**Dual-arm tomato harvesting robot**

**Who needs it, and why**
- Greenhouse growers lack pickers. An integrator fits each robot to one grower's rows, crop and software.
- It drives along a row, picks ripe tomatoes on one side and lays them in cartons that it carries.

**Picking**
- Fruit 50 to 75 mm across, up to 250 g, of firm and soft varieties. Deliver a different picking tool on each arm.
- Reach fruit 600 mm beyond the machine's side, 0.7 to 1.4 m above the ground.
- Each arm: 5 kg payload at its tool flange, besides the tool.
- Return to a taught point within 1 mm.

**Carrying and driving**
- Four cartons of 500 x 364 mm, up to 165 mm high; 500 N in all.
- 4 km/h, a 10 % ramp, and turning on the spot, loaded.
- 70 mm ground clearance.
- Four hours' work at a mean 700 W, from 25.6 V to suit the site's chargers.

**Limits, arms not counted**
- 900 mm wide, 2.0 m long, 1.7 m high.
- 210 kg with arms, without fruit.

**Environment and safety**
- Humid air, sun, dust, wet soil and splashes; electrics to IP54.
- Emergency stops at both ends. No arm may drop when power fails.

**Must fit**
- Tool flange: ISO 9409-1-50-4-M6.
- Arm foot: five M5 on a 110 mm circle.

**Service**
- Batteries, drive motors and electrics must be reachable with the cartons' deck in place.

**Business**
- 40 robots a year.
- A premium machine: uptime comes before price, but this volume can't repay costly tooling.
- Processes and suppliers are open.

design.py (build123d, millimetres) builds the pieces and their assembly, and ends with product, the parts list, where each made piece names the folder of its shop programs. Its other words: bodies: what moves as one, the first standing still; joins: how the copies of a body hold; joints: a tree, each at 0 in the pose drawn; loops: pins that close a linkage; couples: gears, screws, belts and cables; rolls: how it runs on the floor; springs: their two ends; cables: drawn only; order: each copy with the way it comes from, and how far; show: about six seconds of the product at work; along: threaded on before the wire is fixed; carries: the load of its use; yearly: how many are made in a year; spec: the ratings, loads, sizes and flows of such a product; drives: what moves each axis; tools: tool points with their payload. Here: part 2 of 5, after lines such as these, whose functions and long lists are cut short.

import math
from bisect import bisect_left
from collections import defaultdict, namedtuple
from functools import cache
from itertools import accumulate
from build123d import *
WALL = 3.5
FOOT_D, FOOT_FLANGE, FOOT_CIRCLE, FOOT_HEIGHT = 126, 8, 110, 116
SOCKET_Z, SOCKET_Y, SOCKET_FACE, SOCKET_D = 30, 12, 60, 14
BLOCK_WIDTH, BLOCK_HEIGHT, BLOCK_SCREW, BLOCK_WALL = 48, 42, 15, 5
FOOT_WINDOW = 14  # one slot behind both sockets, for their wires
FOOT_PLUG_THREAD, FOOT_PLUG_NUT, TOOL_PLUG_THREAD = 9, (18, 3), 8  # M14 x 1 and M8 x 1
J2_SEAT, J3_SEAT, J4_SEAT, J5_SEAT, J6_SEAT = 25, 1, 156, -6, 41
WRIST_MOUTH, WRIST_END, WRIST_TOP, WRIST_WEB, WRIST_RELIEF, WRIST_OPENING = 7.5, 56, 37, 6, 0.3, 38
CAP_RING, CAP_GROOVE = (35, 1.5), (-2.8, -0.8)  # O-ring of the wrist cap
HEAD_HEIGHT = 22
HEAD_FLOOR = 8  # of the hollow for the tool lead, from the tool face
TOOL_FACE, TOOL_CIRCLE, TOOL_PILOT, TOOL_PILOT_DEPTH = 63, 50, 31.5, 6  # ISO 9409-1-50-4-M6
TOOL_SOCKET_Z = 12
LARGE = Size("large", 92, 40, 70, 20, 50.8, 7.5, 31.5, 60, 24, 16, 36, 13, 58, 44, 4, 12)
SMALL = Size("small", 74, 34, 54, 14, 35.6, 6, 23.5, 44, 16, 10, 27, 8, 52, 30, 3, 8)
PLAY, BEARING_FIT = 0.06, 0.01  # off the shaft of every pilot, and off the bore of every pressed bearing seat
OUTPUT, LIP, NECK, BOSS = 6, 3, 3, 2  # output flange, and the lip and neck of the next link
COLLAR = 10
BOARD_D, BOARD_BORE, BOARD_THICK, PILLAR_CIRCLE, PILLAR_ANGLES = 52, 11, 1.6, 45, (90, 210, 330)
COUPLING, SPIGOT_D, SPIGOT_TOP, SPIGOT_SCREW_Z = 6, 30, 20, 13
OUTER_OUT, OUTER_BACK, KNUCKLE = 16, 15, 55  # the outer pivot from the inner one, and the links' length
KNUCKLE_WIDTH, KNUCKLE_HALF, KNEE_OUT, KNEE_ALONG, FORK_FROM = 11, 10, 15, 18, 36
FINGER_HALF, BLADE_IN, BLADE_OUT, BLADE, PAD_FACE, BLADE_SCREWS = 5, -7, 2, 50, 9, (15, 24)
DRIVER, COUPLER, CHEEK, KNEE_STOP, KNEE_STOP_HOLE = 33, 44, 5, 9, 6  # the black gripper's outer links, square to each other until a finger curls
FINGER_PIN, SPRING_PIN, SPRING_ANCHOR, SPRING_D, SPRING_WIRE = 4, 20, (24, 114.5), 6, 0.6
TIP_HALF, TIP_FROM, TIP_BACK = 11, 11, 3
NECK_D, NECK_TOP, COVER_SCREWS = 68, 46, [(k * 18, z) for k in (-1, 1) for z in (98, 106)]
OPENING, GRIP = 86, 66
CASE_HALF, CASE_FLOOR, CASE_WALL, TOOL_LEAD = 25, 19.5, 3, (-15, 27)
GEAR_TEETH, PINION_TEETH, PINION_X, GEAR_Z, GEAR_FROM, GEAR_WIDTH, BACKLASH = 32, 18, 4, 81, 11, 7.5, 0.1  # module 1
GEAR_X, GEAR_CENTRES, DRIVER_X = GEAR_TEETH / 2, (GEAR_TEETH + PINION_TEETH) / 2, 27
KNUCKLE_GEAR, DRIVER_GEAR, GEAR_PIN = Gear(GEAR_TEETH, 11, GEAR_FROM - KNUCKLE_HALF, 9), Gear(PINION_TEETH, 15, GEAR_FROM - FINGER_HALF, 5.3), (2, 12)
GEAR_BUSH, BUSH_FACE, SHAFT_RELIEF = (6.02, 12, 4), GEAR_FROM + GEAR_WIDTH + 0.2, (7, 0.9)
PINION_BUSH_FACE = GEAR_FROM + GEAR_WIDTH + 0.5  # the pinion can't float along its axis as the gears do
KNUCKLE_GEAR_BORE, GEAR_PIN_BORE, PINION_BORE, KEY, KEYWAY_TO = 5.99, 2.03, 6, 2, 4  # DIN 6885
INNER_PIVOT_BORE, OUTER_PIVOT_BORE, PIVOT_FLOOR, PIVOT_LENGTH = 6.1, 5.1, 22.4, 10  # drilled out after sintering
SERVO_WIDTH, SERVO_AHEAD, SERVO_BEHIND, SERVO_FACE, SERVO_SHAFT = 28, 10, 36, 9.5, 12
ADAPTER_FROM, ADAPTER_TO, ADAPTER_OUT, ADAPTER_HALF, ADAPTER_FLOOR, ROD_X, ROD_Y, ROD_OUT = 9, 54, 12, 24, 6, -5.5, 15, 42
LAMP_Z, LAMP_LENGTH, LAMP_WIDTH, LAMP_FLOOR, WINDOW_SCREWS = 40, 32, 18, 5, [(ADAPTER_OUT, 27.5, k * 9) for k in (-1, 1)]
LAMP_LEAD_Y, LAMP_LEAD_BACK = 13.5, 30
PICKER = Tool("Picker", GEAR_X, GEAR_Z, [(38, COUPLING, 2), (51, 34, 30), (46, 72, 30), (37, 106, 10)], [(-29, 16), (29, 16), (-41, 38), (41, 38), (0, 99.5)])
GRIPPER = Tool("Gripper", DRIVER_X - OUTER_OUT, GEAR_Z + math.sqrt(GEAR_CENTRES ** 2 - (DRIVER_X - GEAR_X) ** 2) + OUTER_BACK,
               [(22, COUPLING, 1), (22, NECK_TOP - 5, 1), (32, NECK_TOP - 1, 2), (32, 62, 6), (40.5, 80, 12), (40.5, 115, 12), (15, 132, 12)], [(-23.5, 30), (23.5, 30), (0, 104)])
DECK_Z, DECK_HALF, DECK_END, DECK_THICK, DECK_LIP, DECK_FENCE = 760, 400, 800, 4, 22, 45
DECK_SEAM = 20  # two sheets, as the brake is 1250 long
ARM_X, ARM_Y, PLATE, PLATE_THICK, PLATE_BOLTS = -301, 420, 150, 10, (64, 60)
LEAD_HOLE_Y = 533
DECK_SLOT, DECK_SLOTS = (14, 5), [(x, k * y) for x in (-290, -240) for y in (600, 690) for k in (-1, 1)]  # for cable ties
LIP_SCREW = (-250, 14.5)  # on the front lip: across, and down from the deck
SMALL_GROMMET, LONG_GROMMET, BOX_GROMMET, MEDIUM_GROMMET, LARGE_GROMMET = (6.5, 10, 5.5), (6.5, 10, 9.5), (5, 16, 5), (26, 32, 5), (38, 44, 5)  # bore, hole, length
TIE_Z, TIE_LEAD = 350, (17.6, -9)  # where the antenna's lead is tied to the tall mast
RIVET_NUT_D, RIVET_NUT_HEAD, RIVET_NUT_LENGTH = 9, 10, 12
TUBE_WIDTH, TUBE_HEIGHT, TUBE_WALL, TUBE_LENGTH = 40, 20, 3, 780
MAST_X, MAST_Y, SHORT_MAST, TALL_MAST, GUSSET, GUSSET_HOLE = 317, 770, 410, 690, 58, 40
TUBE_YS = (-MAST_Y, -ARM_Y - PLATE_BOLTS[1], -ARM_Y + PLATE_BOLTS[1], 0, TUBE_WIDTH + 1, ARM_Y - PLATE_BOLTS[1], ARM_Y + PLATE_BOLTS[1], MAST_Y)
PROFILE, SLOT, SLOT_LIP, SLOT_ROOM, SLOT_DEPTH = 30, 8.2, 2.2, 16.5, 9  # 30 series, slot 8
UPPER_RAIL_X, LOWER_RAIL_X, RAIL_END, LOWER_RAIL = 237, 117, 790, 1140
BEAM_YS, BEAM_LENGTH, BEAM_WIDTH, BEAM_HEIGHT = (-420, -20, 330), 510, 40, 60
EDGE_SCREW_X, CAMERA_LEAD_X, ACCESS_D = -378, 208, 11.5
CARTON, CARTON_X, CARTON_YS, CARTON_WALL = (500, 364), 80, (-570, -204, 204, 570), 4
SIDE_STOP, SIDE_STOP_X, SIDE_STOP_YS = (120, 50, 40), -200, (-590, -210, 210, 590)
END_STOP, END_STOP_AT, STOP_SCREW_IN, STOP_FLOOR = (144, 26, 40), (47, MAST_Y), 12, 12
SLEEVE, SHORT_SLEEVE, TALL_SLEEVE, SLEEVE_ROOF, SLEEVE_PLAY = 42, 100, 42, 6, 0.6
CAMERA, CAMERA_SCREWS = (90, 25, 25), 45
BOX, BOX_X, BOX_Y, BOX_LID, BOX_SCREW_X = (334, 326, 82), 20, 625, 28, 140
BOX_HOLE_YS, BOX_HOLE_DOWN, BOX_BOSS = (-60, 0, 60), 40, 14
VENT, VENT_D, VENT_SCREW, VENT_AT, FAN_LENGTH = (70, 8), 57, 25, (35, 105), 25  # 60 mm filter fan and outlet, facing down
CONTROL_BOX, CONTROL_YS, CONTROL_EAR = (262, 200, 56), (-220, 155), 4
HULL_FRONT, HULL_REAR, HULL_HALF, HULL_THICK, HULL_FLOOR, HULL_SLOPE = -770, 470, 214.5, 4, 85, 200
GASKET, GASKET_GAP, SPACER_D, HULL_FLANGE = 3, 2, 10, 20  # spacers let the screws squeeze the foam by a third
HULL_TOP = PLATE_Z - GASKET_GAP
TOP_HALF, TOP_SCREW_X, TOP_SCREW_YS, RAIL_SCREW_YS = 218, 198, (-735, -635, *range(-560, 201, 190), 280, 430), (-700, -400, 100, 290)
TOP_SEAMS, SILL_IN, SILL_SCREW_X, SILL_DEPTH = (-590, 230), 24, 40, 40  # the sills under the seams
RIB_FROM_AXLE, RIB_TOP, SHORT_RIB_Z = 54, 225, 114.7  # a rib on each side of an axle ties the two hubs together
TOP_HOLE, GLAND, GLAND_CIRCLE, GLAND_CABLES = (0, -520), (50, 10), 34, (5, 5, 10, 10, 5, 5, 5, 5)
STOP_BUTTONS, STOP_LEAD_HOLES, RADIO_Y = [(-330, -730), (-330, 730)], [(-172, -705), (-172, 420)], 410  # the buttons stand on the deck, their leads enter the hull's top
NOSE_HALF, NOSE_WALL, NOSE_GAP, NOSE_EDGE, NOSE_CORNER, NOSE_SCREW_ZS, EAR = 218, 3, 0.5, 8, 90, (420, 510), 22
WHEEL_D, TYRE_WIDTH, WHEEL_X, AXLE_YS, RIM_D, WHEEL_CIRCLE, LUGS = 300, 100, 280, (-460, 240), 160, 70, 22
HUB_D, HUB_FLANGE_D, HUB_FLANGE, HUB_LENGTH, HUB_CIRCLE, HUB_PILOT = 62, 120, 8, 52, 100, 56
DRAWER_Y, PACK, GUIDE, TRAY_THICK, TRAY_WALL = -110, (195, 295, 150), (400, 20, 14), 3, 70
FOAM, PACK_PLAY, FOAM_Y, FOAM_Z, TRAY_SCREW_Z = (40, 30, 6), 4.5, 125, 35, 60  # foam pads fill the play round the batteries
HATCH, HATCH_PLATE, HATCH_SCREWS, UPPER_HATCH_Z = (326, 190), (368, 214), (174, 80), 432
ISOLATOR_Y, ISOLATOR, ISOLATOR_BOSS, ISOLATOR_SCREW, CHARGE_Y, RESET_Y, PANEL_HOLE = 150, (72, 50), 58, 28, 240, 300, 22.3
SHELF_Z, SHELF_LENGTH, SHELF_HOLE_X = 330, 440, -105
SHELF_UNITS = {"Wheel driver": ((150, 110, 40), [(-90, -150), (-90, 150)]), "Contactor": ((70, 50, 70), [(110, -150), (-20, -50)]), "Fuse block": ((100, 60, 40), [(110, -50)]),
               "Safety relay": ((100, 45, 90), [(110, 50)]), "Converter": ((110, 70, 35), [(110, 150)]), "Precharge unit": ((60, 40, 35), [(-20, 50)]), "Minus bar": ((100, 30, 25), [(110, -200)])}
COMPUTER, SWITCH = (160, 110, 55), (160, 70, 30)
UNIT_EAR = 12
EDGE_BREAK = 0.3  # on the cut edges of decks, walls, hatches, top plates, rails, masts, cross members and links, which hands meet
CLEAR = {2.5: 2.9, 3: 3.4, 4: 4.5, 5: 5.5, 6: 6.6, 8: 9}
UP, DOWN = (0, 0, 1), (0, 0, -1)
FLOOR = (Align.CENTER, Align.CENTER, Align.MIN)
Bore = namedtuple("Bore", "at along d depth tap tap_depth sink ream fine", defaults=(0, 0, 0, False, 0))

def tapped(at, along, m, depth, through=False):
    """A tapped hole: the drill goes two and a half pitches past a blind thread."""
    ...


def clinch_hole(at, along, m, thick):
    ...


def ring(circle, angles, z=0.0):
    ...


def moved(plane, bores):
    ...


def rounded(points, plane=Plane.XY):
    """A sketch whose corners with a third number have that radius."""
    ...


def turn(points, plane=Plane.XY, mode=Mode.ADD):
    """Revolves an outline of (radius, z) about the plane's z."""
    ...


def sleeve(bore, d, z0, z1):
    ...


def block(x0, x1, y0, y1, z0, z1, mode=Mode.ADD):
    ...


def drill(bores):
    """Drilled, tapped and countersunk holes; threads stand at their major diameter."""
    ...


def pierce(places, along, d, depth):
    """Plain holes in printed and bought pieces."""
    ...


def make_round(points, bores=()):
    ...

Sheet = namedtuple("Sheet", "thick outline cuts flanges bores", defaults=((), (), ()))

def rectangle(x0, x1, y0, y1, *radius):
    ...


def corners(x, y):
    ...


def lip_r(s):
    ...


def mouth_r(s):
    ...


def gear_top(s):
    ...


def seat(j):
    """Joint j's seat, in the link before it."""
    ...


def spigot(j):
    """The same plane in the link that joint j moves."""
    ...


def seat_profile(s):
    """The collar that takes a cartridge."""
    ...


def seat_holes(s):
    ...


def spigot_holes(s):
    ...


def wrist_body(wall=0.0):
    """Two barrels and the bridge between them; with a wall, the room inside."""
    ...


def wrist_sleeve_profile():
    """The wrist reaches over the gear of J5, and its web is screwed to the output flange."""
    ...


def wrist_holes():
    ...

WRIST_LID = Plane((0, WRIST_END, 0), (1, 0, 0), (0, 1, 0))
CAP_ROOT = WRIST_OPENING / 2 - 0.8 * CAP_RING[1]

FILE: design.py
def make_wrist():
    with BuildPart() as wrist:
        add(wrist_body())
        add(wrist_body(WALL), mode=Mode.SUBTRACT)
        turn(sleeve(0, SMALL.d - WALL, WRIST_MOUTH - J5_SEAT, gear_top(SMALL) + OUTPUT + WRIST_WEB), spigot(4))
        turn(wrist_sleeve_profile(), spigot(4), Mode.SUBTRACT)
        turn(seat_profile(SMALL), seat(5))
        r = WRIST_OPENING / 2
        turn([(0, -2 * WALL), (r, -2 * WALL), (r, -0.5), (r + 0.5, 0), (0, 0)], WRIST_LID, Mode.SUBTRACT)
        drill(wrist_holes())
    return wrist.part


def wrist_cap_profile():
    """Its O-ring, squeezed by a fifth, seals it and holds it in."""
    r, (low, high) = WRIST_OPENING / 2 - 0.1, CAP_GROOVE
    return [(0, 0), (r - 3, 0), (r - 3, -4.2), (r, -4.2, 0.4), (r, low), (CAP_ROOT, low), (CAP_ROOT, high), (r, high), (r, 0), (r + 2.6, 0), (r + 2.6, 1.8, 1), (0, 1.8)]


def make_wrist_cap():
    return make_round(wrist_cap_profile())


def foot_profile():
    s, top = LARGE, FOOT_HEIGHT
    return [(s.d / 2 - 5, 0), (FOOT_D / 2, 0), (FOOT_D / 2, FOOT_FLANGE, 0.8), (s.d / 2, FOOT_FLANGE), (s.d / 2, top, 0.3), (s.gear / 2, top, 0.5), (s.gear / 2, top - COLLAR),
            (s.d / 2 - 5, top - COLLAR - 8)]


def foot_screws(z):
    return ring(FOOT_CIRCLE, range(36, 360, 72), z)


def foot_holes():
    r = LARGE.d / 2
    return [*[Bore(p, UP, CLEAR[5], FOOT_FLANGE) for p in foot_screws(0)], *moved(seat(0), seat_holes(LARGE)),
            *[tapped((r, 0, SOCKET_Z + k * BLOCK_SCREW), (-1, 0, 0), 3, 5.2, True) for k in (-1, 1)]]


def make_foot():
    with BuildPart() as foot:
        turn(foot_profile())
        with BuildSketch(Plane.YZ):
            with Locations((0, SOCKET_Z)):
                SlotCenterToCenter(2 * SOCKET_Y, FOOT_WINDOW)
        extrude(amount=LARGE.d, mode=Mode.SUBTRACT)
        drill(foot_holes())
    return foot.part


def make_socket_block():
    screws = [(SOCKET_FACE, 0, SOCKET_Z + k * BLOCK_SCREW) for k in (-1, 1)]
    with BuildPart() as part:
        with BuildSketch(Plane.YZ.offset(SOCKET_FACE)):
            with Locations((0, SOCKET_Z)):
                RectangleRounded(BLOCK_WIDTH, BLOCK_HEIGHT, 4)
        extrude(amount=-24)
        Cylinder(LARGE.d / 2, FOOT_HEIGHT, align=FLOOR, mode=Mode.SUBTRACT)
        block(30, SOCKET_FACE - BLOCK_WALL, 2.5 - BLOCK_WIDTH / 2, BLOCK_WIDTH / 2 - 2.5, SOCKET_Z - 10, SOCKET_Z + 10, Mode.SUBTRACT)
        pierce([(SOCKET_FACE, k * SOCKET_Y, SOCKET_Z) for k in (-1, 1)], (-1, 0, 0), SOCKET_D + 0.4, BLOCK_WALL + 1)
        pierce(screws, (-1, 0, 0), CLEAR[3], 24)
        pierce(screws, (-1, 0, 0), 6.2, 3)
    return part.part


def make_plug(d, thread, reach):
    """A round panel socket, from the panel's face; its plug and coupling nut are drawn in one with it"""
    return make_round([(0, -thread), (d / 2, -thread), (d / 2, 0), (0.64 * d, 0), (0.64 * d, 0.4 * reach, 0.6), (0.5 * d, 0.4 * reach), (0.5 * d, 0.8 * reach), (0.33 * d, reach), (0, reach)])


def head_profile():
    """From the ISO 9409-1-50-4-M6 face back to the lip."""
    s, face, neck = SMALL, HEAD_HEIGHT + NECK + LIP, lip_r(SMALL) - 3
    return [(0, TOOL_PILOT_DEPTH), (TOOL_PILOT / 2, TOOL_PILOT_DEPTH), (TOOL_PILOT / 2, 0, 0.5), (TOOL_FACE / 2, 0, 0.3), (TOOL_FACE / 2, 1), (s.d / 2, 1, 0.8), (s.d / 2, HEAD_HEIGHT, 0.3),
            (neck, HEAD_HEIGHT), (neck, face - LIP), (lip_r(s), face - LIP), (lip_r(s), face), (mouth_r(s), face, 0.5), (mouth_r(s), HEAD_FLOOR), (0, HEAD_FLOOR)]


def head_holes():
    return [*[tapped(p, UP, 6, 9) for p in ring(TOOL_CIRCLE, range(45, 360, 90))], Bore((TOOL_CIRCLE / 2, 0, 0), UP, 6, 7, ream=True), *moved(spigot(5), spigot_holes(SMALL)),
            Bore((0, SMALL.d / 2, TOOL_SOCKET_Z), (0, -1, 0), 7, 18, 8, TOOL_PLUG_THREAD + 2, fine=1)]


def make_tool_head():
    return make_round(head_profile(), head_holes())


# ---------------------------------------------------------------- grippers
def knuckle_angle(tool, opening):
    return math.degrees(math.asin((opening / 2 + PAD_FACE - tool.x) / KNUCKLE))


def servo_angle(tool, opening):
    """From the drawn grip to another opening."""
    return (knuckle_angle(tool, opening) - knuckle_angle(tool, GRIP)) * (-GEAR_TEETH / PINION_TEETH if tool is PICKER else 1)


SERVO_Z = GEAR_Z - math.sqrt(GEAR_CENTRES ** 2 - (GEAR_X - PINION_X) ** 2)
SERVO_SCREWS = [(PINION_X + k * 9, -CASE_HALF + 2.5, SERVO_Z - 14 + k * 14) for k in (-1, 1)]
DRIVER_LEAD = math.degrees(math.atan2(COUPLER, DRIVER))
KNEE_TRAVEL = 4 * math.degrees(math.asin((KNEE_STOP_HOLE - FINGER_PIN) / 4 / KNEE_STOP))


def coupling_profile():
    """Its back mates with ISO 9409-1-50-4-M6."""
    pilot = (TOOL_PILOT - PLAY) / 2
    return [(0, -3), (pilot, -3, 0.5), (pilot, 0), (SMALL.d / 2, 0, 0.5), (SMALL.d / 2, COUPLING, 0.5), (SPIGOT_D / 2, COUPLING), (SPIGOT_D / 2, SPIGOT_TOP, 0.8), (0, SPIGOT_TOP)]


def coupling_holes():
    return [*[Bore(p, DOWN, CLEAR[6], COUPLING, sink=13.44) for p in ring(TOOL_CIRCLE, range(45, 360, 90), COUPLING)], Bore((TOOL_CIRCLE / 2, 0, 0), UP, 5.97, COUPLING, ream=True),
            *[tapped((0, k * SPIGOT_D / 2, SPIGOT_SCREW_Z), (0, -k, 0), 4, 9) for k in (-1, 1)]]


def make_coupling():
    return make_round(coupling_profile(), coupling_holes())


def case_face(tool, inset, y):
    half = [(x - inset, z + (inset if z == COUPLING else -inset * (k == len(tool.outline) - 1)), max(r - inset, 1)) for k, (x, z, r) in enumerate(tool.outline)]
    return rounded(half + [(-x, z, r) for x, z, r in half[::-1]], Plane.XZ.offset(-y))


def shafts(tool):
    """Each shaft's x, z and bore, whether it has a gear, and how far from the middle its bosses end."""
    beside = KNUCKLE_HALF + 0.3
    if tool is PICKER:
        half = [(GEAR_X, GEAR_Z, INNER_PIVOT_BORE, True, beside), (tool.x + OUTER_OUT, tool.pivot - OUTER_BACK, OUTER_PIVOT_BORE, False, beside)]
    else:
        half = [(GEAR_X, GEAR_Z, INNER_PIVOT_BORE, True, 0.3 - KNUCKLE_HALF), (DRIVER_X, tool.pivot - OUTER_BACK, INNER_PIVOT_BORE, True, FINGER_HALF + 0.3),
                (tool.x, tool.pivot, INNER_PIVOT_BORE, False, beside)]
    return [(k * x, *rest) for x, *rest in half for k in (-1, 1)]


def bush_seats(tool):
    """In the front half, where the gears' force comes; the last one carries the servo's shaft beyond the pinion."""
    return [*[(x, BUSH_FACE, z) for x, z, d, geared, start in shafts(tool) if geared], (PINION_X, PINION_BUSH_FACE, SERVO_Z)]


def pivot_bosses(tool, side):
    """The mouth and the bore of each plain bearing in one half of the case."""
    return [((x, side * start, z), d) for x, z, d, geared, start in shafts(tool) if side < 0 or not geared]


def pivot_holes(tool, side):
    return [Bore((x, side * (PIVOT_FLOOR - PIVOT_LENGTH), z), (0, side, 0), d, PIVOT_LENGTH) for (x, y, z), d in pivot_bosses(tool, side)]


def make_case(tool, side):
    """One half of a gripper's case: the servo sits in the back (side -1), the gears in the front (side 1)."""
    out, lift = (0, side, 0), lambda points, y: [(p[0], side * y, p[-1]) for p in points]
    anchors = lift([(k * SPRING_ANCHOR[0], SPRING_ANCHOR[1]) for k in (-1, 1)], SPRING_D / 2 + 0.3) if tool is GRIPPER and side < 0 else []
    bosses = [*[(p, 8) for p in lift(tool.posts, 0) + anchors], *[(p, 2 * math.floor(d) - 1) for p, d in pivot_bosses(tool, side)], *[(p, GEAR_BUSH[1] + 4) for p in bush_seats(tool) if side > 0]]
    with BuildPart() as case:
        extrude(case_face(tool, 0, 0), CASE_HALF, out)
        if tool is PICKER:
            chamfer(case.faces().sort_by(Axis.Y)[-1 if side > 0 else 0].edges(), 2)
        else:
            turn([(0, COUPLING), (SMALL.d / 2, COUPLING), (SMALL.d / 2, COUPLING + 4, 1), (NECK_D / 2, COUPLING + 4), (NECK_D / 2, NECK_TOP, 2), (0, NECK_TOP)])
            split(bisect_by=Plane((0, 0, 0), z_dir=out))
        extrude(case_face(tool, CASE_WALL, 0), CASE_FLOOR, out, mode=Mode.SUBTRACT)
        for k in (-1, 1):
            block(k * 4.5, k * 60, 0, side * (KNUCKLE_HALF + 0.4), tool.pivot - OUTER_BACK - 12, tool.pivot + 40, Mode.SUBTRACT)
        block(-19.5, 19.5, 0, side * CASE_FLOOR, COUPLING + 1, SPIGOT_TOP)
        for p, d in bosses:
            with Locations(Plane(p, z_dir=out).location):
                Cylinder(d / 2, CASE_FLOOR - side * p[1], align=FLOOR)
        pierce([(0, 0, COUPLING)], UP, SPIGOT_D, SPIGOT_TOP - COUPLING + 0.5)
        for p, d in pivot_bosses(tool, side):
            pierce([p], out, math.ceil(d), PIVOT_FLOOR - PIVOT_LENGTH - side * p[1])
        drill(pivot_holes(tool, side))
        pierce([(0, 0, SPIGOT_SCREW_Z)], out, CLEAR[4], CASE_HALF)
        pierce([(0, side * CASE_FLOOR, SPIGOT_SCREW_Z)], out, 7.6, CASE_HALF)
        if tool is PICKER:
            pierce([(-side * 38, side * LAMP_LEAD_Y, tool.pivot - LAMP_LEAD_BACK)], (-side, 0, 0), 3, 20)
        if side > 0:
            pierce(lift(tool.posts, 0), out, 3.2, CASE_HALF)
            pierce(lift(tool.posts, CASE_FLOOR), out, 6, CASE_HALF)
            pierce([(TOOL_LEAD[0], 0, TOOL_LEAD[1])], out, 5.5, NECK_D)
            pierce(bush_seats(tool), out, *GEAR_BUSH[1:])
            pierce(bush_seats(tool), out, SHAFT_RELIEF[0], GEAR_BUSH[2] + SHAFT_RELIEF[1])
            if tool is PICKER:  # for a punch, to part the halves
                pierce([b.at for b in pivot_holes(tool, side)], out, 3, CASE_HALF)
        else:
            pierce(lift(tool.posts, 0), out, 2.3, 15)
            pierce(lift(SERVO_SCREWS, 0), out, CLEAR[3], CASE_HALF)
            pierce(SERVO_SCREWS, out, 6.2, CASE_HALF)
            if anchors:
                pierce(anchors, out, FINGER_PIN + 0.1, KNUCKLE_HALF + anchors[0][1])
        if tool is GRIPPER:
            pierce(lift(COVER_SCREWS, BUSH_FACE), out, 2.3, CASE_HALF)
    return case.part


COVER = Sheet(2, [(-28, 91, 2), (28, 91, 2), (28, 111, 8), (0, 130, 12), (-28, 111, 8)], [(*p, 3.2) for p in COVER_SCREWS])


def knuckle_outline(outer):
    """A link from its pivot along y; the outer one has a knee."""
    with BuildSketch() as link:
        path = [(0, 0), *[(KNEE_OUT, KNEE_ALONG)] * outer, (0, KNUCKLE)]
        for a, b in zip(path, path[1:]):
            with Locations(Location((Vector(a) + Vector(b)) / 2, math.degrees(math.atan2(b[1] - a[1], b[0] - a[0])))):
                SlotCenterToCenter(math.dist(a, b), KNUCKLE_WIDTH)
        if outer:
            fillet(link.vertices().sort_by_distance((KNEE_OUT - KNUCKLE_WIDTH / 2, KNEE_ALONG, 0))[0], 6)
    return link.sketch


def link_bores(half, holes):
    return [Bore((0, y, half), DOWN, d, 2 * half, ream=True) for y, d in holes]


def knuckle_holes(outer):
    return link_bores(KNUCKLE_HALF, [(0, 4.97), (KNUCKLE, 3.97)] if outer else [(0, 5.97), (KNUCKLE, 3.97), (KNUCKLE_GEAR.pin, GEAR_PIN_BORE)])


def make_knuckle(outer):
    with BuildPart() as knuckle:
        extrude(knuckle_outline(outer), KNUCKLE_HALF, both=True)
        block(-30, 30, FORK_FROM, KNUCKLE + 10, -FINGER_HALF - 0.1, FINGER_HALF + 0.1, Mode.SUBTRACT)
        drill(knuckle_holes(outer))
    return knuckle.part


def driver_outline():
    half, toe = KNUCKLE_WIDTH / 2, -KNEE_STOP - KNUCKLE_WIDTH / 2
    return rounded([(-half, -half, 5), (half, -half, 5), (half, DRIVER + half, 5), (toe, DRIVER + half + 1, 5), (toe, DRIVER - 3, 5), (-half, DRIVER - 11, 6)])


def driver_holes():
    """A pin of the coupler stands in the wide hole, whose two sides end the knee's travel."""
    x, y, z = ring(2 * KNEE_STOP, [180 - KNEE_TRAVEL / 2], FINGER_HALF)[0]
    return [*link_bores(FINGER_HALF, [(0, 5.97), (DRIVER, 4.03), (DRIVER_GEAR.pin, GEAR_PIN_BORE)]), Bore((x, DRIVER + y, z), DOWN, KNEE_STOP_HOLE, 2 * FINGER_HALF, ream=True)]


def make_driver():
    with BuildPart() as driver:
        extrude(driver_outline(), FINGER_HALF, both=True)
        drill(driver_holes())
    return driver.part


COUPLER_PINS = (0, KNEE_STOP, SPRING_PIN, COUPLER)
COUPLER_CHEEK = Sheet(CHEEK, rectangle(-KNUCKLE_WIDTH / 2, KNUCKLE_WIDTH / 2, -KNUCKLE_WIDTH / 2, COUPLER + KNUCKLE_WIDTH / 2, 5), (), (),
                      [Bore((0, y, CHEEK), DOWN, 3.97, CHEEK, ream=True) for y in COUPLER_PINS])


def spring_ends():
    """The pins on which the right finger's spring hangs, as drawn."""
    driver = Pos(DRIVER_X, GRIPPER.pivot - OUTER_BACK) * Rot(0, 0, -knuckle_angle(GRIPPER, GRIP) - DRIVER_LEAD)
    return Vector(SPRING_ANCHOR), (driver * Pos(-SPRING_PIN, DRIVER)).position


def make_finger_spring():
    """From pin to pin along z. Free, it is 26 over its eyes; fitted, 34 to 45."""
    (anchor, hook), r = spring_ends(), (SPRING_D - SPRING_WIRE) / 2
    length, eye = (hook - anchor).length, r - (SPRING_WIRE + FINGER_PIN) / 2
    with BuildPart() as spring:
        turn(sleeve(SPRING_D - 2 * SPRING_WIRE, SPRING_D, eye + r, length - eye - r))
        for z, k in ((eye, 1), (length - eye, -1)):
            block(-r, r, -0.4, 0.4, z + k * (r - 0.1), z + k * (r + SPRING_WIRE))
            with Locations(Plane((0, 0, z), (1, 0, 0), (0, 1, 0))):
                Torus(r, SPRING_WIRE / 2)
    return spring.part


def finger_outline():
    x, y = OUTER_OUT, -OUTER_BACK
    return rounded([(BLADE_IN, -1.5, 6), (x, y - 8, 5), (x + 8, y, 5), (BLADE_OUT, 5.5, 6), (BLADE_OUT, BLADE, 3), (BLADE_IN, BLADE, 1)])


def finger_holes():
    return [*[Bore((x, y, FINGER_HALF), DOWN, 4.03, 2 * FINGER_HALF, ream=True) for x, y in ((0, 0), (OUTER_OUT, -OUTER_BACK))],
            *[tapped((BLADE_OUT, y, 0), (-1, 0, 0), 3, BLADE_OUT - BLADE_IN, True) for y in BLADE_SCREWS]]


def make_finger():
    with BuildPart() as finger:
        extrude(finger_outline(), FINGER_HALF, both=True)
        drill(finger_holes())
    return finger.part


def make_finger_tip():
    """It widens the blade under the pad."""
    back = BLADE_OUT + TIP_BACK
    with BuildPart() as tip:
        extrude(rounded([(BLADE_IN, TIP_FROM), (back, TIP_FROM, 1), (back, BLADE_SCREWS[1] + 6), (back - 1.5, BLADE + 2, 4), (BLADE_IN, BLADE + 2, 1)]), TIP_HALF, both=True)
        block(BLADE_IN, BLADE_OUT, 0, BLADE + 0.3, -FINGER_HALF - 0.25, FINGER_HALF + 0.25, Mode.SUBTRACT)
        pierce([(back, y, 0) for y in BLADE_SCREWS], (-1, 0, 0), CLEAR[3], TIP_BACK)
    return tip.part


PAD = Sheet(2, rectangle(0, 30, -TIP_HALF, TIP_HALF, 1))


def make_finger_adapter():
    outer = [(ADAPTER_OUT, y, 0) for y in BLADE_SCREWS]
    with BuildPart() as adapter:
        extrude(rounded([(ADAPTER_FROM, -ADAPTER_HALF + 9), (ADAPTER_FROM + 7, -ADAPTER_HALF, 3), (ADAPTER_TO, -ADAPTER_HALF, 4), (ADAPTER_TO, ADAPTER_HALF, 4),
                         (ADAPTER_FROM + 7, ADAPTER_HALF, 3), (ADAPTER_FROM, ADAPTER_HALF - 9)], Plane.YZ.offset(ADAPTER_OUT)), ADAPTER_OUT + PAD_FACE - 0.3, (-1, 0, 0))
        chamfer(adapter.faces().sort_by(Axis.X)[-1].edges(), 1.5)
        block(-PAD_FACE, BLADE_OUT, 0, BLADE + 0.5, -FINGER_HALF - 0.25, FINGER_HALF + 0.25, Mode.SUBTRACT)
        pierce(outer, (-1, 0, 0), CLEAR[3], ADAPTER_OUT)
        pierce(outer, (-1, 0, 0), 6.2, ADAPTER_OUT - BLADE_OUT - ADAPTER_FLOOR)
        pierce([(ROD_X, ADAPTER_TO, k * ROD_Y) for k in (-1, 1)], (0, -1, 0), 4.1, 60 - ROD_OUT)
        for floor, room in ((LAMP_FLOOR, 0.3), (ADAPTER_OUT - 1.5, 1.7)):
            block(floor, ADAPTER_OUT, LAMP_Z - LAMP_WIDTH / 2 - room, LAMP_Z + LAMP_WIDTH / 2 + room, -LAMP_LENGTH / 2 - room, LAMP_LENGTH / 2 + room, Mode.SUBTRACT)
        pierce(WINDOW_SCREWS, (-1, 0, 0), 2.3, 7.5)
        pierce([(LAMP_FLOOR + 2.6, 0, LAMP_LEAD_Y)], (0, 1, 0), 2.6, LAMP_Z)
    return adapter.part


LAMP_WINDOW = Sheet(1.5, rectangle(-LAMP_LENGTH / 2 - 1.4, LAMP_LENGTH / 2 + 1.4, -LAMP_WIDTH / 2 - 1.4, LAMP_WIDTH / 2 + 1.4, 1))


def make_lamp_board():
    with BuildPart() as board:
        Box(LAMP_LENGTH, LAMP_WIDTH, BOARD_THICK, align=FLOOR)
    return board.part


def gear_profile(teeth, bore, hub_d=0, hub=0):
    return [(bore / 2, -hub, 0.3), *[(hub_d / 2, -hub), (hub_d / 2, 0)] * (hub > 0), (teeth / 2 + 1, 0), (teeth / 2 + 1, GEAR_WIDTH), (bore / 2, GEAR_WIDTH, 0.3)]


def make_gear(teeth, bore, hub_d=0, hub=0):
    """Involute spur gear, module 1, 20 degrees, with a tooth on +x."""
    base, root, tip = teeth / 2 * math.cos(math.radians(20)), teeth / 2 - 1.25, teeth / 2 + 1
    roll = lambda r: math.sqrt(max(r / base, 1) ** 2 - 1) - math.acos(min(base / r, 1))
    half = lambda r: (math.pi / 2 - BACKLASH) / teeth + roll(teeth / 2) - roll(r)
    at = lambda r, a: (r * math.cos(a), r * math.sin(a))
    radii = [max(base, root) + (tip - max(base, root)) * f for f in (0, 0.4, 1)]
    with BuildPart() as gear:
        with BuildSketch(Plane.XY.offset(-hub)):
            with BuildLine():
                for middle in (2 * math.pi * k / teeth for k in range(teeth)):
                    for side in (-1, 1):
                        ThreePointArc(*[at(r, middle + side * half(r)) for r in radii])
                        if base > root:
                            Line(at(root, middle + side * half(base)), at(base, middle + side * half(base)))
                    ThreePointArc(*[at(tip, middle + k * half(tip)) for k in (-1, 0, 1)])
                    ThreePointArc(at(root, middle + half(root)), at(root, middle + math.pi / teeth), at(root, middle + 2 * math.pi / teeth - half(root)))
            make_face()
        extrude(amount=hub + GEAR_WIDTH)
        turn(gear_profile(teeth + 2, bore, hub_d, hub), mode=Mode.INTERSECT)
    return gear.part


def gear_pin_holes(gear):
    """A quarter of a pitch off a tooth, so that the same gear meshes on the left and on the right."""
    return [Bore(ring(2 * gear.pin, [-90 / gear.teeth], GEAR_WIDTH)[0], DOWN, GEAR_PIN_BORE, GEAR_WIDTH + gear.hub, ream=True)]


def make_link_gear(gear):
    with BuildPart() as wheel:
        add(make_gear(gear.teeth, KNUCKLE_GEAR_BORE, gear.hub_d, gear.hub))
        drill(gear_pin_holes(gear))
    return wheel.part


def make_pinion():
    with BuildPart() as pinion:
        add(make_gear(PINION_TEETH, PINION_BORE))
        block(0, KEYWAY_TO, -KEY / 2, KEY / 2, 0, GEAR_WIDTH, Mode.SUBTRACT)
    return pinion.part


SERVO_HOLES = [(k * 9, -CASE_FLOOR, k * 14 - 14) for k in (-1, 1)]


def make_servo_case():
    with BuildPart() as servo:
        extrude(rounded(rectangle(-SERVO_WIDTH / 2, SERVO_WIDTH / 2, -SERVO_BEHIND, SERVO_AHEAD, 3), Plane.XZ.offset(CASE_FLOOR)), CASE_FLOOR + SERVO_FACE, (0, 1, 0))
        pierce([(0, SERVO_FACE, 0)], (0, -1, 0), 10.06, 8)
        pierce(SERVO_HOLES, (0, 1, 0), 3, 7)
    return servo.part


def make_servo_output():
    r, end = (PINION_BORE - 0.03) / 2, GEAR_FROM + SERVO_SHAFT
    with BuildPart() as output:
        turn([(0, SERVO_FACE - 7.9), (5, SERVO_FACE - 7.9), (5, GEAR_FROM), (r, GEAR_FROM), (r, end, 0.3), (0, end)])
        block(0, KEYWAY_TO - 0.2, 0.02 - KEY / 2, KEY / 2 - 0.02, GEAR_FROM + 0.5, GEAR_FROM + GEAR_WIDTH - 1)
    return output.part


def make_tomato(d):
    with BuildPart() as tomato:
        Sphere(d / 2)
    return tomato.part


# ---------------------------------------------------------------- deck
def slot_outline(x, y, angle):
    points = [(0, SLOT / 2), (SLOT_LIP, SLOT / 2), (SLOT_LIP, SLOT_ROOM / 2), (SLOT_LIP + 2.8, SLOT_ROOM / 2), (SLOT_DEPTH, SLOT / 2)]
    whole = points + [(d, -w) for d, w in points[::-1]]
    return [tuple(Vector(x, y) + Vector(PROFILE / 2 - d, -w).rotate(Axis.Z, angle))[:2] for d, w in whole]


def profile_outline(cells):
    """30 x 30 or 30 x 60 slotted profile: its outline, and its hollows."""
    top, h = (cells - 1) * PROFILE / 2, PROFILE / 2
    levels = sorted({-top, top})
    nook = lambda i, j, turn_: [(i * h, j * (top + h - 1.2)), (i * (h - 1.2), j * (top + h))][::turn_]
    outline = [*[p for y in levels for p in slot_outline(0, y, 0)], *nook(1, 1, 1), *slot_outline(0, top, 90), *nook(-1, 1, -1),
               *[p for y in levels[::-1] for p in slot_outline(0, y, 180)], *nook(-1, -1, 1), *slot_outline(0, -top, 270), *nook(1, -1, -1)]
    hollows = [[(x, y + level) for x, y, z in ring(6.8, range(0, 360, 30))] for level in levels]
    if cells > 1:
        hollows.append([(12.8, -4.6), (12.8, 4.6), (8.8, 4.6), (4.2, 9), (-4.2, 9), (-8.8, 4.6), (-12.8, 4.6), (-12.8, -4.6), (-8.8, -4.6), (-4.2, -9), (4.2, -9), (8.8, -4.6)])
    return outline, hollows


def make_profile(cells, length):
    outline, hollows = profile_outline(cells)
    with BuildPart() as rail:
        with BuildSketch():
            add(rounded(outline))
            for hollow in hollows:
                add(rounded(hollow), mode=Mode.SUBTRACT)
        extrude(amount=length)
        chamfer(rail.faces().filter_by(Axis.Z).edges(), EDGE_BREAK)  # the sawn ends are deburred inside and out
    return rail.part


def make_slot_nut():
    """Under the profile's face, which is z = 0; the slot runs along y."""
    half = [(3.9, -0.8), (3.9, -SLOT_LIP), (7.5, -SLOT_LIP), (7.5, -5), (4, -8.2)]
    with BuildPart() as nut:
        extrude(rounded(half + [(-x, z) for x, z in half[::-1]], Plane.XZ), 9, both=True)
        pierce([(0, 0, 0)], DOWN, 6, 9)
    return nut.part


def make_box_tube(width, height, length, bores):
    """Aluminium box section along x, standing on z = 0."""
    with BuildPart() as tube:
        with BuildSketch(Plane.YZ):
            with Locations((0, height / 2)):
                Rectangle(width, height)
                Rectangle(width - 2 * TUBE_WALL, height - 2 * TUBE_WALL, mode=Mode.SUBTRACT)
        extrude(amount=length / 2, both=True)
        chamfer(tube.faces().filter_by(Axis.X).edges(), EDGE_BREAK)  # the sawn ends are deburred inside and out
        drill(bores)
    return tube.part

def sunk_holes(at, along, height):
    """A screw's head passes the near wall of a box section and bears on the far one."""
    return [Bore(at, along, ACCESS_D, TUBE_WALL), Bore(tuple(Vector(at) + Vector(along) * (height - TUBE_WALL)), along, CLEAR[6], TUBE_WALL)]


def cross_tube_holes():
    top = (EDGE_SCREW_X, ARM_X - PLATE_BOLTS[0], MAST_X - PROFILE / 2 - GUSSET_HOLE, MAST_X + PROFILE / 2 + GUSSET_HOLE)
    nuts = [*[((x, 0, TUBE_HEIGHT), DOWN) for x in top], *[((BOX_X + k * BOX_SCREW_X, 0, 0), UP) for k in (-1, 1)]]
    return [Bore((CAMERA_LEAD_X, 0, TUBE_HEIGHT), DOWN, BOX_GROMMET[1], TUBE_HEIGHT), *[Bore(at, along, RIVET_NUT_D, TUBE_WALL, sink=RIVET_NUT_HEAD) for at, along in nuts],
            *[hole for k in (-1, 1) for hole in sunk_holes((k * UPPER_RAIL_X, 0, TUBE_HEIGHT), DOWN, TUBE_HEIGHT)],
            *[Bore((END_STOP_AT[0] + x, 0, TUBE_HEIGHT), DOWN, ACCESS_D, TUBE_WALL) for x, y, z in stop_screws(END_STOP)]]


def beam_holes():
    return [hole for k in (-1, 1) for hole in sunk_holes((k * LOWER_RAIL_X, 0, BEAM_HEIGHT), DOWN, BEAM_HEIGHT) + sunk_holes((k * UPPER_RAIL_X, 0, 0), UP, BEAM_HEIGHT)]


ARM_YS = {"near": -ARM_Y, "far": ARM_Y}
MAST_YS = (-MAST_Y, 0, MAST_Y)
EDGE_SCREWS = [(EDGE_SCREW_X, y) for y in (-MAST_Y, 0, TUBE_YS[4], MAST_Y)] + [(MAST_X + PROFILE / 2 + GUSSET_HOLE, TUBE_YS[4])]
ARM_BOLTS = [(ARM_X + x, at + y) for at in ARM_YS.values() for x, y in corners(*PLATE_BOLTS)]
RAIL_SCREWS = [(k * UPPER_RAIL_X, y) for k in (-1, 1) for y in TUBE_YS if (k * UPPER_RAIL_X, y) not in ARM_BOLTS]
GUSSET_SCREWS = [(MAST_X + k * (PROFILE / 2 + GUSSET_HOLE), y) for y in MAST_YS for k in (-1, 1)]
STOPS = [*[("Side stop", SIDE_STOP, Pos(SIDE_STOP_X, y, DECK_Z) * Rot(0, 0, 90)) for y in SIDE_STOP_YS], *[("End stop", END_STOP, Pos(END_STOP_AT[0], k * END_STOP_AT[1], DECK_Z)) for k in (-1, 1)]]
ARM_LEAD_HOLES = [(ARM_X, k * LEAD_HOLE_Y) for k in (-1, 1)]
MAST_LEAD_HOLES = [(CAMERA_LEAD_X, -MAST_Y), (MAST_X + 40, -30), (CAMERA_LEAD_X, MAST_Y)]


def stop_screws(size):
    return [(k * (size[0] / 2 - STOP_SCREW_IN), 0, 0) for k in (-1, 1)]


STOP_SCREWS = [tuple((at * Pos(p)).position)[:2] for name, size, at in STOPS for p in stop_screws(size)]


def deck_sheet(end):
    """The front (-1) or rear (1) sheet: its end and its arm edge are turned down, its mast edge up."""
    bend, t = 2 * DECK_THICK, DECK_THICK
    y0, y1 = (-DECK_END + bend, DECK_SEAM) if end < 0 else (DECK_SEAM + 1, DECK_END - bend)
    x0, x1, lip = -DECK_HALF + bend, DECK_HALF - bend, [(-90, DECK_LIP - bend)]
    cuts = [*[(*p, CLEAR[6]) for p in ARM_BOLTS + GUSSET_SCREWS + EDGE_SCREWS], *[(*p, MEDIUM_GROMMET[1]) for p in ARM_LEAD_HOLES], *[(*p, BOX_GROMMET[1]) for p in MAST_LEAD_HOLES],
            *[(*p, *DECK_SLOT) for p in DECK_SLOTS], *[(*p, PANEL_HOLE) for p in STOP_BUTTONS]]
    flanges = [((x0, y1), (x0, y0), lip), ((x1, y0), (x1, y1), [(90, DECK_FENCE - t)]), ((x0, y0), (x1, y0), lip) if end < 0 else ((x1, y1), (x0, y1), lip)]
    bores = [clinch_hole((x, y, t), DOWN, 5, t) for x, y in STOP_SCREWS if y0 < y < y1] + [clinch_hole((LIP_SCREW[0], -DECK_END, t - LIP_SCREW[1]), (0, 1, 0), 5, t)] * (end < 0)
    return Sheet(t, rectangle(x0, x1, y0, y1), [c for c in cuts if y0 < c[1] < y1], flanges, bores)


ARM_PLATE = Sheet(PLATE_THICK, rectangle(-PLATE / 2, PLATE / 2, -PLATE / 2, PLATE / 2, 4), (), (),
                  [*[Bore((x, y, PLATE_THICK), DOWN, CLEAR[6], PLATE_THICK) for x, y in corners(*PLATE_BOLTS)], *[tapped(p, DOWN, 5, PLATE_THICK, True) for p in foot_screws(PLATE_THICK)]])


def make_stop(size):
    length, width, height = size
    with BuildPart() as stop:
        extrude(rounded(rectangle(-length / 2, length / 2, -width / 2, width / 2, 2)), height)
        chamfer(stop.faces().sort_by(Axis.Z)[-1].edges(), 1)
        pierce(stop_screws(size), UP, CLEAR[5], height)
        pierce([(x, y, STOP_FLOOR) for x, y, z in stop_screws(size)], UP, 10, height)
    return stop.part


def make_gusset():
    """Two tabs stand in the mast's slot."""
    with BuildPart() as gusset:
        extrude(rounded([(0, 0), (GUSSET, 0), (GUSSET, 5), (5, GUSSET), (0, GUSSET)], Plane.XZ), 14, both=True)
        block(5, GUSSET, -11, 11, 5, GUSSET, Mode.SUBTRACT)
        for z in (4, GUSSET - 7):
            block(-1.5, 0, -4, 4, z, z + 6)
        pierce([(GUSSET_HOLE, 0, 0)], UP, CLEAR[6], 5)
        pierce([(0, 0, GUSSET_HOLE)], (1, 0, 0), CLEAR[6], 5)
    return gusset.part


HEAD_SCREW_DOWN, HEAD_HOLE_DOWN, CAMERA_DOWN, CAP_D = 22, 75, 35, 66


def make_mast_head(tall):
    """A sleeve over the mast, whose top is z = 0. The short ones carry a camera on their -x face, the tall one the antenna."""
    length = TALL_SLEEVE if tall else SHORT_SLEEVE
    with BuildPart() as head:
        extrude(rounded(rectangle(-SLEEVE / 2, SLEEVE / 2, -SLEEVE / 2, SLEEVE / 2, 4), Plane.XY.offset(SLEEVE_ROOF)), -length)
        if tall:
            turn([(0, SLEEVE_ROOF - 3), (CAP_D / 2, SLEEVE_ROOF - 3), (CAP_D / 2, SLEEVE_ROOF), (0, SLEEVE_ROOF)])
        else:
            fillet(head.faces().sort_by(Axis.Z)[-1].edges(), 3)
        block(-(PROFILE + SLEEVE_PLAY) / 2, (PROFILE + SLEEVE_PLAY) / 2, -PROFILE / 2, PROFILE / 2 + SLEEVE_PLAY, -length, 0, Mode.SUBTRACT)
        pierce([(0, -SLEEVE / 2, -HEAD_SCREW_DOWN)], (0, 1, 0), CLEAR[6], 8)
        pierce([(0, -SLEEVE / 2, -HEAD_SCREW_DOWN)], (0, 1, 0), 13, 2)
        if not tall:
            screws = [(-SLEEVE / 2, 0, -CAMERA_DOWN + k * CAMERA_SCREWS / 2) for k in (-1, 1)]
            pierce([(0, -SLEEVE / 2, -HEAD_HOLE_DOWN)], (0, 1, 0), CLEAR[6], 8)
            pierce(screws, (1, 0, 0), CLEAR[3], 6)
            pierce([(x + 3, y, z) for x, y, z in screws], (1, 0, 0), 6.4, SLEEVE)
    return head.part


def make_cable_tie():
    """Round the mast and the antenna's lead."""
    h, (x, y) = PROFILE / 2, TIE_LEAD
    with BuildPart() as tie:
        for t, mode in ((1, Mode.ADD), (0, Mode.SUBTRACT)):
            extrude(rounded([(a, b, 1 + t) for a, b in ((-h - t, -h - t), (h + t, -h - t), (x + 2.7 + t, y - 2), (x + 2.7 + t, y + 2), (h + t, h + t), (-h - t, h + t))]), 5, mode=mode)
        block(-h - 5, -h - 0.5, -4, 4, -1, 6)
    return tie.part


def make_antenna():
    return make_round([(0, 0), (CAP_D / 2, 0), (CAP_D / 2, 3), (CAP_D / 2 - 9, 12, 2), (0, 14)])


def make_camera():
    """Stereo depth camera: its back on z = 0, with two M3 holes; its length along x."""
    with BuildPart() as camera:
        with BuildSketch():
            SlotOverall(*CAMERA[:2])
        extrude(amount=CAMERA[2])
        fillet(camera.faces().sort_by(Axis.Z)[0].edges(), 2)
        with BuildSketch(Plane.XY.offset(CAMERA[2])):
            SlotOverall(CAMERA[0] - 4, CAMERA[1] - 4)
        extrude(amount=-1, mode=Mode.SUBTRACT)
        pierce([(k * CAMERA_SCREWS / 2, 0, 0) for k in (-1, 1)], UP, 3, 6)
    return camera.part


def make_camera_glass():
    with BuildPart() as glass:
        with BuildSketch(Plane.XY.offset(CAMERA[2] - 1)):
            SlotOverall(CAMERA[0] - 4.1, CAMERA[1] - 4.1)
        extrude(amount=1)
        pierce([(x, 0, CAMERA[2]) for x in (-32, -17, 4, 33)], DOWN, 8, 0.4)
    return glass.part


BOX_SCREWS = corners(BOX_SCREW_X, (MAST_Y - ARM_Y - PLATE_BOLTS[1]) / 2)
LID_SCREWS = corners(BOX[0] / 2 - 10, BOX[1] / 2 - 10)
BOX_UNIT_SCREWS = [(k * (COMPUTER[0] + UNIT_EAR) / 2, 0, -BOX_BOSS) for k in (-1, 1)]


def make_enclosure():
    """It hangs by its floor, which is z = 0; its ends have knock-out panels, its sides holes for cables."""
    length, width, height = BOX
    with BuildPart() as box:
        extrude(rounded(rectangle(-length / 2, length / 2, -width / 2, width / 2, 5)), -height)
        block(-length / 2 + 4, length / 2 - 4, -width / 2 + 4, width / 2 - 4, -4, -height, Mode.SUBTRACT)
        for (x, y), d, depth in [*[(p, 16, height) for p in LID_SCREWS], *[(p[:2], 14, BOX_BOSS) for p in BOX_UNIT_SCREWS]]:
            with Locations((x, y, -depth)):
                Cylinder(d / 2, depth, align=FLOOR)
        for k in (-1, 1):
            face = Plane((0, k * width / 2, 0), (1, 0, 0), (0, k, 0))
            with BuildSketch(face) as ribs:
                for x, w, h in ((0, 292, 50), (-82, 112, 38), (0, 44, 38), (82, 112, 38)):
                    with Locations((x, k * 27)):
                        RectangleRounded(w, h, 5)
                        RectangleRounded(w - 3, h - 3, 3.5, mode=Mode.SUBTRACT)
                with Locations(*[(x, k * 39) for x in (-131, -33, 33, 131)]):
                    Circle(4)
                    Circle(1.5, mode=Mode.SUBTRACT)
            extrude(ribs.sketch, 1.5)
            block(-length / 2 + 5, length / 2 - 5, k * width / 2, k * (width / 2 + 2), -height + 9, -height + 12)
            for x in (-134, 134):
                block(x - 8, x + 8, k * width / 2, k * (width / 2 + 4), -height + 14, -height + 24)
            pierce([(k * length / 2, y, -BOX_HOLE_DOWN) for y in BOX_HOLE_YS], (-k, 0, 0), BOX_GROMMET[1], 4)
        pierce([(x, y, 0) for x, y in BOX_SCREWS], DOWN, CLEAR[6], 4)
        pierce([(x, y, -height) for x, y in LID_SCREWS], UP, 4, 16)
        pierce(BOX_UNIT_SCREWS, UP, 4, BOX_BOSS - 3)
    return box.part


VENTS = {"Filter fan": (VENT_AT[0], -VENT_AT[1], -BOX_LID), "Outlet filter": (*VENT_AT, -BOX_LID)}
VENT_SCREWS = [(x, y, 0) for x, y in corners(VENT_SCREW, VENT_SCREW)]


def make_vent(fan):
    """A louvred filter holder under z = 0; its mat and the fan's blades are left out"""
    (width, depth), bore = VENT, VENT_D - 4
    with BuildPart() as vent:
        extrude(rounded(rectangle(-width / 2, width / 2, -width / 2, width / 2, 5)), -depth)
        pierce([(0, 0, 0)], DOWN, bore, depth - 2)
        for y in range(-18, 19, 6):
            block(-17, 17, y - 2, y + 2, -depth, 0, Mode.SUBTRACT)
        pierce(VENT_SCREWS, DOWN, 4, depth - 1)
        if fan:
            turn(sleeve(bore - 0.5, VENT_D - 0.5, 0, FAN_LENGTH))
            block(-bore / 2, bore / 2, -2, 2, FAN_LENGTH - 3, FAN_LENGTH)
            turn(sleeve(0, 24, 4, FAN_LENGTH))
    return vent.part


def make_enclosure_lid(vented):
    length, width = BOX[:2]
    with BuildPart() as lid:
        extrude(rounded(rectangle(-length / 2, length / 2, -width / 2, width / 2, 5)), -BOX_LID)
        block(-length / 2 + 3, length / 2 - 3, -width / 2 + 3, width / 2 - 3, 0, 3 - BOX_LID, Mode.SUBTRACT)
        with Locations(*[(x, y, -BOX_LID) for x, y in LID_SCREWS]):
            Cylinder(9, BOX_LID, align=FLOOR)
        pierce([(x, y, 0) for x, y in LID_SCREWS], DOWN, CLEAR[4], BOX_LID)
        pierce([(x, y, -8) for x, y in LID_SCREWS], DOWN, 9, BOX_LID)
        if vented:
            pierce(VENTS.values(), UP, VENT_D, 3)
            pierce([Vector(at) + Vector(p) for at in VENTS.values() for p in VENT_SCREWS], UP, CLEAR[4], 3)
    return lid.part


def unit_screws(size):
    return [(k * (size[0] + UNIT_EAR) / 2, 0, 3) for k in (-1, 1)]


def make_unit(size):
    """A bought electrical unit on two ears."""
    length, width, height = size
    with BuildPart() as unit:
        extrude(rounded(rectangle(-length / 2, length / 2, -width / 2, width / 2, 3)), height)
        block(-length / 2 - UNIT_EAR, length / 2 + UNIT_EAR, -width / 2 + 4, width / 2 - 4, 0, 3)
        pierce(unit_screws(size), DOWN, CLEAR[4], 3)
    return unit.part


CONTROL_SCREWS = [(k * LOWER_RAIL_X, k * (CONTROL_BOX[1] / 2 + 10), CONTROL_EAR) for k in (-1, 1)]


def make_control_box():
    length, width, height = CONTROL_BOX
    with BuildPart() as box:
        extrude(rounded(rectangle(-length / 2, length / 2, -width / 2, width / 2, 4)), height)
        block(-length / 2, length / 2, -width / 2 - 20, width / 2 + 20, 0, CONTROL_EAR)
        pierce(CONTROL_SCREWS, DOWN, CLEAR[6], CONTROL_EAR)
    return box.part


def make_carton(height, sill):
    """Corrugated tomato tray with stacking tabs; its long sides are cut down to the sill."""
    x, y, t = CARTON[0] / 2, CARTON[1] / 2, CARTON_WALL
    with BuildPart() as carton:
        block(-x, x, -y, y, 0, height)
        block(-x + t, x - t, -y + t, y - t, t, height, Mode.SUBTRACT)
        if sill:
            cut = [(118, sill), (133, sill + 22), (133, height + 1)]
            extrude(rounded(cut + [(-a, b) for a, b in cut[::-1]], Plane.XZ), y, both=True, mode=Mode.SUBTRACT)
        for i, j in corners(1, 1):
            extrude(rounded([(i * (x - 82), height), (i * (x - 34), height), (i * (x - 34), height + 14, 6), (i * (x - 82), height + 14, 6)], Plane.XZ.offset(-j * y)), t, (0, -j, 0))
            extrude(rounded([(i * (x - t), j * (y - 50)), (i * (x - t), j * (y - 56)), (i * (x - 56), j * (y - t)), (i * (x - 50), j * (y - t))], Plane.XY.offset(t)), height - t)
        with BuildSketch(Plane.YZ):
            with Locations((0, height - 45)):
                SlotOverall(80, 25)
        extrude(amount=x, both=True, mode=Mode.SUBTRACT)
    return carton.part


# ---------------------------------------------------------------- carrier
HULL_INSIDE = HULL_HALF - HULL_THICK
TRAY_Z = HULL_FLOOR + HULL_THICK + GUIDE[2]
HATCH_ZS = (TRAY_Z - 2 + HATCH[1] / 2, UPPER_HATCH_Z)
WALL_NUTS = [*[(y, z) for y in (HULL_FRONT - EAR / 2, HULL_REAR + EAR / 2) for z in NOSE_SCREW_ZS], *[(DRAWER_Y + y, at + z) for at in HATCH_ZS for y, z in corners(*HATCH_SCREWS)]]
SHELF_NUTS = [(a + k * (size[0] + UNIT_EAR) / 2, b) for size, spots in SHELF_UNITS.values() for a, b in spots for k in (-1, 1)]


def hub_screws(z):
    return ring(HUB_CIRCLE, range(45, 360, 90), z)


def isolator_screws(z):
    return [(x, y, z) for x, y in corners(ISOLATOR_SCREW, ISOLATOR_SCREW)]


def side_sheet(side):
    """The left (-1) or right (1) wall, seen from +x. The lower hatches reach batteries and wheel motors, the upper ones the shelf; the right wall has isolator, charge socket and reset button."""
    t, top, low, ear = HULL_THICK, HULL_TOP - 2 * HULL_THICK, HULL_FLOOR - HULL_THICK, (NOSE_SCREW_ZS[0] - 15, NOSE_SCREW_ZS[1] + 15)
    end = lambda y, k: [(y - k * HULL_SLOPE, low), (y, low + HULL_SLOPE), (y, ear[0]), (y + k * EAR, ear[0], 5), (y + k * EAR, ear[1], 5), (y, ear[1]), (y, top)]
    cuts = [c for y in AXLE_YS for c in [(y, WHEEL_D / 2, HUB_PILOT + 0.5), *[(y + a, WHEEL_D / 2 + b, CLEAR[6]) for a, b, c in hub_screws(0)]]]
    cuts += [(DRAWER_Y, z, *HATCH) for z in HATCH_ZS]
    if side > 0:
        cuts += [(ISOLATOR_Y, UPPER_HATCH_Z, ISOLATOR_BOSS + 1), *[(ISOLATOR_Y + y, UPPER_HATCH_Z + z, CLEAR[5]) for y, z, w in isolator_screws(0)], *[(y, UPPER_HATCH_Z, PANEL_HOLE) for y in (CHARGE_Y, RESET_Y)]]
    bores = [*[clinch_hole((y, z, t), DOWN, 5, t) for y, z in WALL_NUTS],
             *[clinch_hole((y, HULL_TOP, t / 2 - side * (HULL_HALF - t / 2 - TOP_SCREW_X)), (0, -1, 0), 5, t) for y in TOP_SCREW_YS]]
    return Sheet(t, end(HULL_REAR, 1) + end(HULL_FRONT, -1)[::-1], cuts, [((HULL_REAR, top), (HULL_FRONT, top), [(-90 * side, HULL_FLANGE)])], bores)


GUIDE_SCREWS = [(x, DRAWER_Y + y) for x, y in corners(150, 110)]
BULKHEAD_HOLE_Z, DRAIN = 470, 6


def belly_sheet():
    """Floor, sloping ends and bulkheads in one strip."""
    t, x = HULL_THICK, HULL_INSIDE
    run, round_ = HULL_SLOPE - 4, 2 * t * math.tan(math.radians(22.5))
    y0, y1 = HULL_FRONT + 2 + run + round_, HULL_REAR - 2 - run - round_
    legs = [(45, run * math.sqrt(2) - 2 * round_), (45, HULL_TOP - 2 * t - 1 - HULL_FLOOR - run - round_)]
    bores = [Bore((0, y, BULKHEAD_HOLE_Z - HULL_FLOOR), (0, k, 0), BOX_GROMMET[1], t + 2) for y, k in ((HULL_FRONT, 1), (HULL_REAR, -1))]
    return Sheet(t, rectangle(-x, x, y0, y1), [*[(*p, CLEAR[5]) for p in GUIDE_SCREWS], *[(0, y, DRAIN) for y in AXLE_YS]], [((-x, y0), (x, y0), legs), ((x, y1), (-x, y1), legs)], bores)


def shelf_sheet():
    t, x, y = 3, HULL_INSIDE, SHELF_LENGTH / 2
    bores = [clinch_hole((*p, t), DOWN, 4, t) for p in SHELF_NUTS]
    return Sheet(t, rectangle(-x, x, -y, y), [(SHELF_HOLE_X, 0, LARGE_GROMMET[1])], [((-x, -y), (x, -y), [(-90, 18)]), ((x, y), (-x, y), [(-90, 18)])], bores)


def rib_sheet(short):
    """From wall to wall. Its corners clear the belly's seams, and its notch lets water reach the drain; the short one stands on the rear slope."""
    x, low = HULL_INSIDE, SHORT_RIB_Z if short else HULL_FLOOR + HULL_THICK
    half = [(15, low), (15, low + 12, 5), (x - 7, low), (x, low + 7), (x, RIB_TOP)]
    return Sheet(HULL_THICK, half + [(-a, *rest) for a, *rest in half[::-1]])


def sill_sheet():
    """From wall to wall; its flange lies level with theirs, under an end or a seam of the top plates."""
    x, inner, top = HULL_INSIDE, OPENING_HALF, -2 * HULL_THICK
    half = [(x, -SILL_DEPTH), (x, top - HULL_THICK), (inner, top - HULL_THICK), (inner, top)]
    bores = [clinch_hole((k * SILL_SCREW_X, 0, 2 * HULL_THICK + HULL_FLANGE / 2), (0, -1, 0), 5, HULL_THICK) for k in (-1, 1)]
    return Sheet(HULL_THICK, half + [(-a, b) for a, b in half[::-1]], (), [((inner, top), (-inner, top), [(90, HULL_FLANGE)])], bores)


RADIO, RADIO_LID = (80, 56, 50), 12
OPENING_HALF, SILL_YS = HULL_HALF - 2 * HULL_THICK - HULL_FLANGE, (HULL_FRONT + SILL_IN, *TOP_SEAMS, HULL_REAR - SILL_IN)
TOP_SCREWS = [*[(k * TOP_SCREW_X, y) for k in (-1, 1) for y in TOP_SCREW_YS], *[(k * SILL_SCREW_X, y) for k in (-1, 1) for y in (SILL_YS[0], SILL_YS[-1])]]
TOP_PLATES = {"Front top plate": (HULL_FRONT, TOP_SEAMS[0] - 0.5), "Top plate": (TOP_SEAMS[0] + 0.5, TOP_SEAMS[1] - 0.5), "Rear top plate": (TOP_SEAMS[1] + 0.5, HULL_REAR)}
GLAND_HOLES = [(x, y, d) for (x, y, z), d in zip(ring(GLAND_CIRCLE, range(0, 360, 45)), GLAND_CABLES)]


def top_sheet(name):
    t, (y0, y1) = HULL_THICK, TOP_PLATES[name]
    cuts = [*[(*p, CLEAR[5]) for p in TOP_SCREWS], *[(k * LOWER_RAIL_X, y, CLEAR[6]) for k in (-1, 1) for y in RAIL_SCREW_YS], *[(*p, BOX_GROMMET[1]) for p in STOP_LEAD_HOLES], (*TOP_HOLE, GLAND[0])]
    bores = [clinch_hole((x, RADIO_Y, t), DOWN, 4, t) for x, y, z in unit_screws(RADIO) if y0 < RADIO_Y < y1]
    return Sheet(t, rectangle(-TOP_HALF, TOP_HALF, y0, y1, 3), [c for c in cuts if y0 < c[1] < y1], (), bores)


def top_gasket_sheet():
    x, half = OPENING_HALF + HULL_FLANGE, HULL_FLANGE / 2
    windows = [(0, (a + b) / 2, 2 * OPENING_HALF, b - a - HULL_FLANGE) for a, b in zip(SILL_YS, SILL_YS[1:])]
    return Sheet(GASKET, rectangle(-x, x, SILL_YS[0] - half, SILL_YS[-1] + half, 3), [*windows, *[(*p, SPACER_D) for p in TOP_SCREWS]])


def make_radio():
    length, width, height = RADIO
    with BuildPart() as radio:
        add(make_unit(RADIO))
        with BuildSketch(Plane.XY.offset(height - RADIO_LID)):
            Rectangle(length, width)
            RectangleRounded(length - 2, width - 2, 2, mode=Mode.SUBTRACT)
        extrude(amount=1, mode=Mode.SUBTRACT)
        for x in (-14, 14):
            turn([(0, 0), (5, 0), (5, 30), (4, 32), (3.5, 95, 1), (0, 95)], Plane((x, width / 2 - 1, 18), z_dir=(0, 1, 0)))
    return radio.part


def make_stop_body():
    return make_round([(0, -45), (11, -45), (11, 0), (13, 0), (13, 22, 1), (5, 22), (5, 14), (0, 14)])


def make_stop_mushroom():
    return make_round([(0, 14), (5, 14), (5, 26), (16, 26), (16, 36, 3), (0, 39)])


def make_isolator():
    """It stands behind the wall, whose outside is z = 0."""
    (width, depth), back = ISOLATOR, -HULL_THICK
    with BuildPart() as isolator:
        extrude(rounded(rectangle(-width / 2, width / 2, -width / 2, width / 2, 6), Plane.XY.offset(back)), -depth)
        turn(sleeve(0, ISOLATOR_BOSS, back, 2))
        pierce([(0, 0, 2)], DOWN, 12.06, 12)
        pierce(isolator_screws(back), DOWN, 5, 10)
    return isolator.part


def make_isolator_knob():
    with BuildPart() as knob:
        turn([(0, -9.95), (6, -9.95), (6, 2.5), (24, 2.5), (24, 8, 1), (0, 8)])
        with BuildSketch(Plane.XY.offset(8)):
            SlotOverall(46, 12)
        extrude(amount=14)
    return knob.part


def make_charge_socket():
    return make_round([(0, -30), (11, -30), (11, 0), (15, 0), (15, 14, 1), (0, 14)])


def make_reset_button():
    return make_round([(0, -30), (11, -30), (11, 0), (14, 0), (14, 8, 1), (10, 8), (10, 6), (0, 6)])


DRAWER_X = -HULL_HALF - GASKET_GAP
TRAY_HALF, TRAY_LENGTH = PACK[1] / 2 + PACK_PLAY, 2 * (PACK[0] + PACK_PLAY) - TRAY_THICK
PACK_XS = [DRAWER_X + PACK_PLAY + k * PACK[0] for k in (0.5, 1.5)]
PACK_TOP, TRAY_END = TRAY_Z + TRAY_THICK + PACK[2], TRAY_LENGTH + 2 * TRAY_THICK
DRAWER_STOP_SCREWS = (-25, 25)
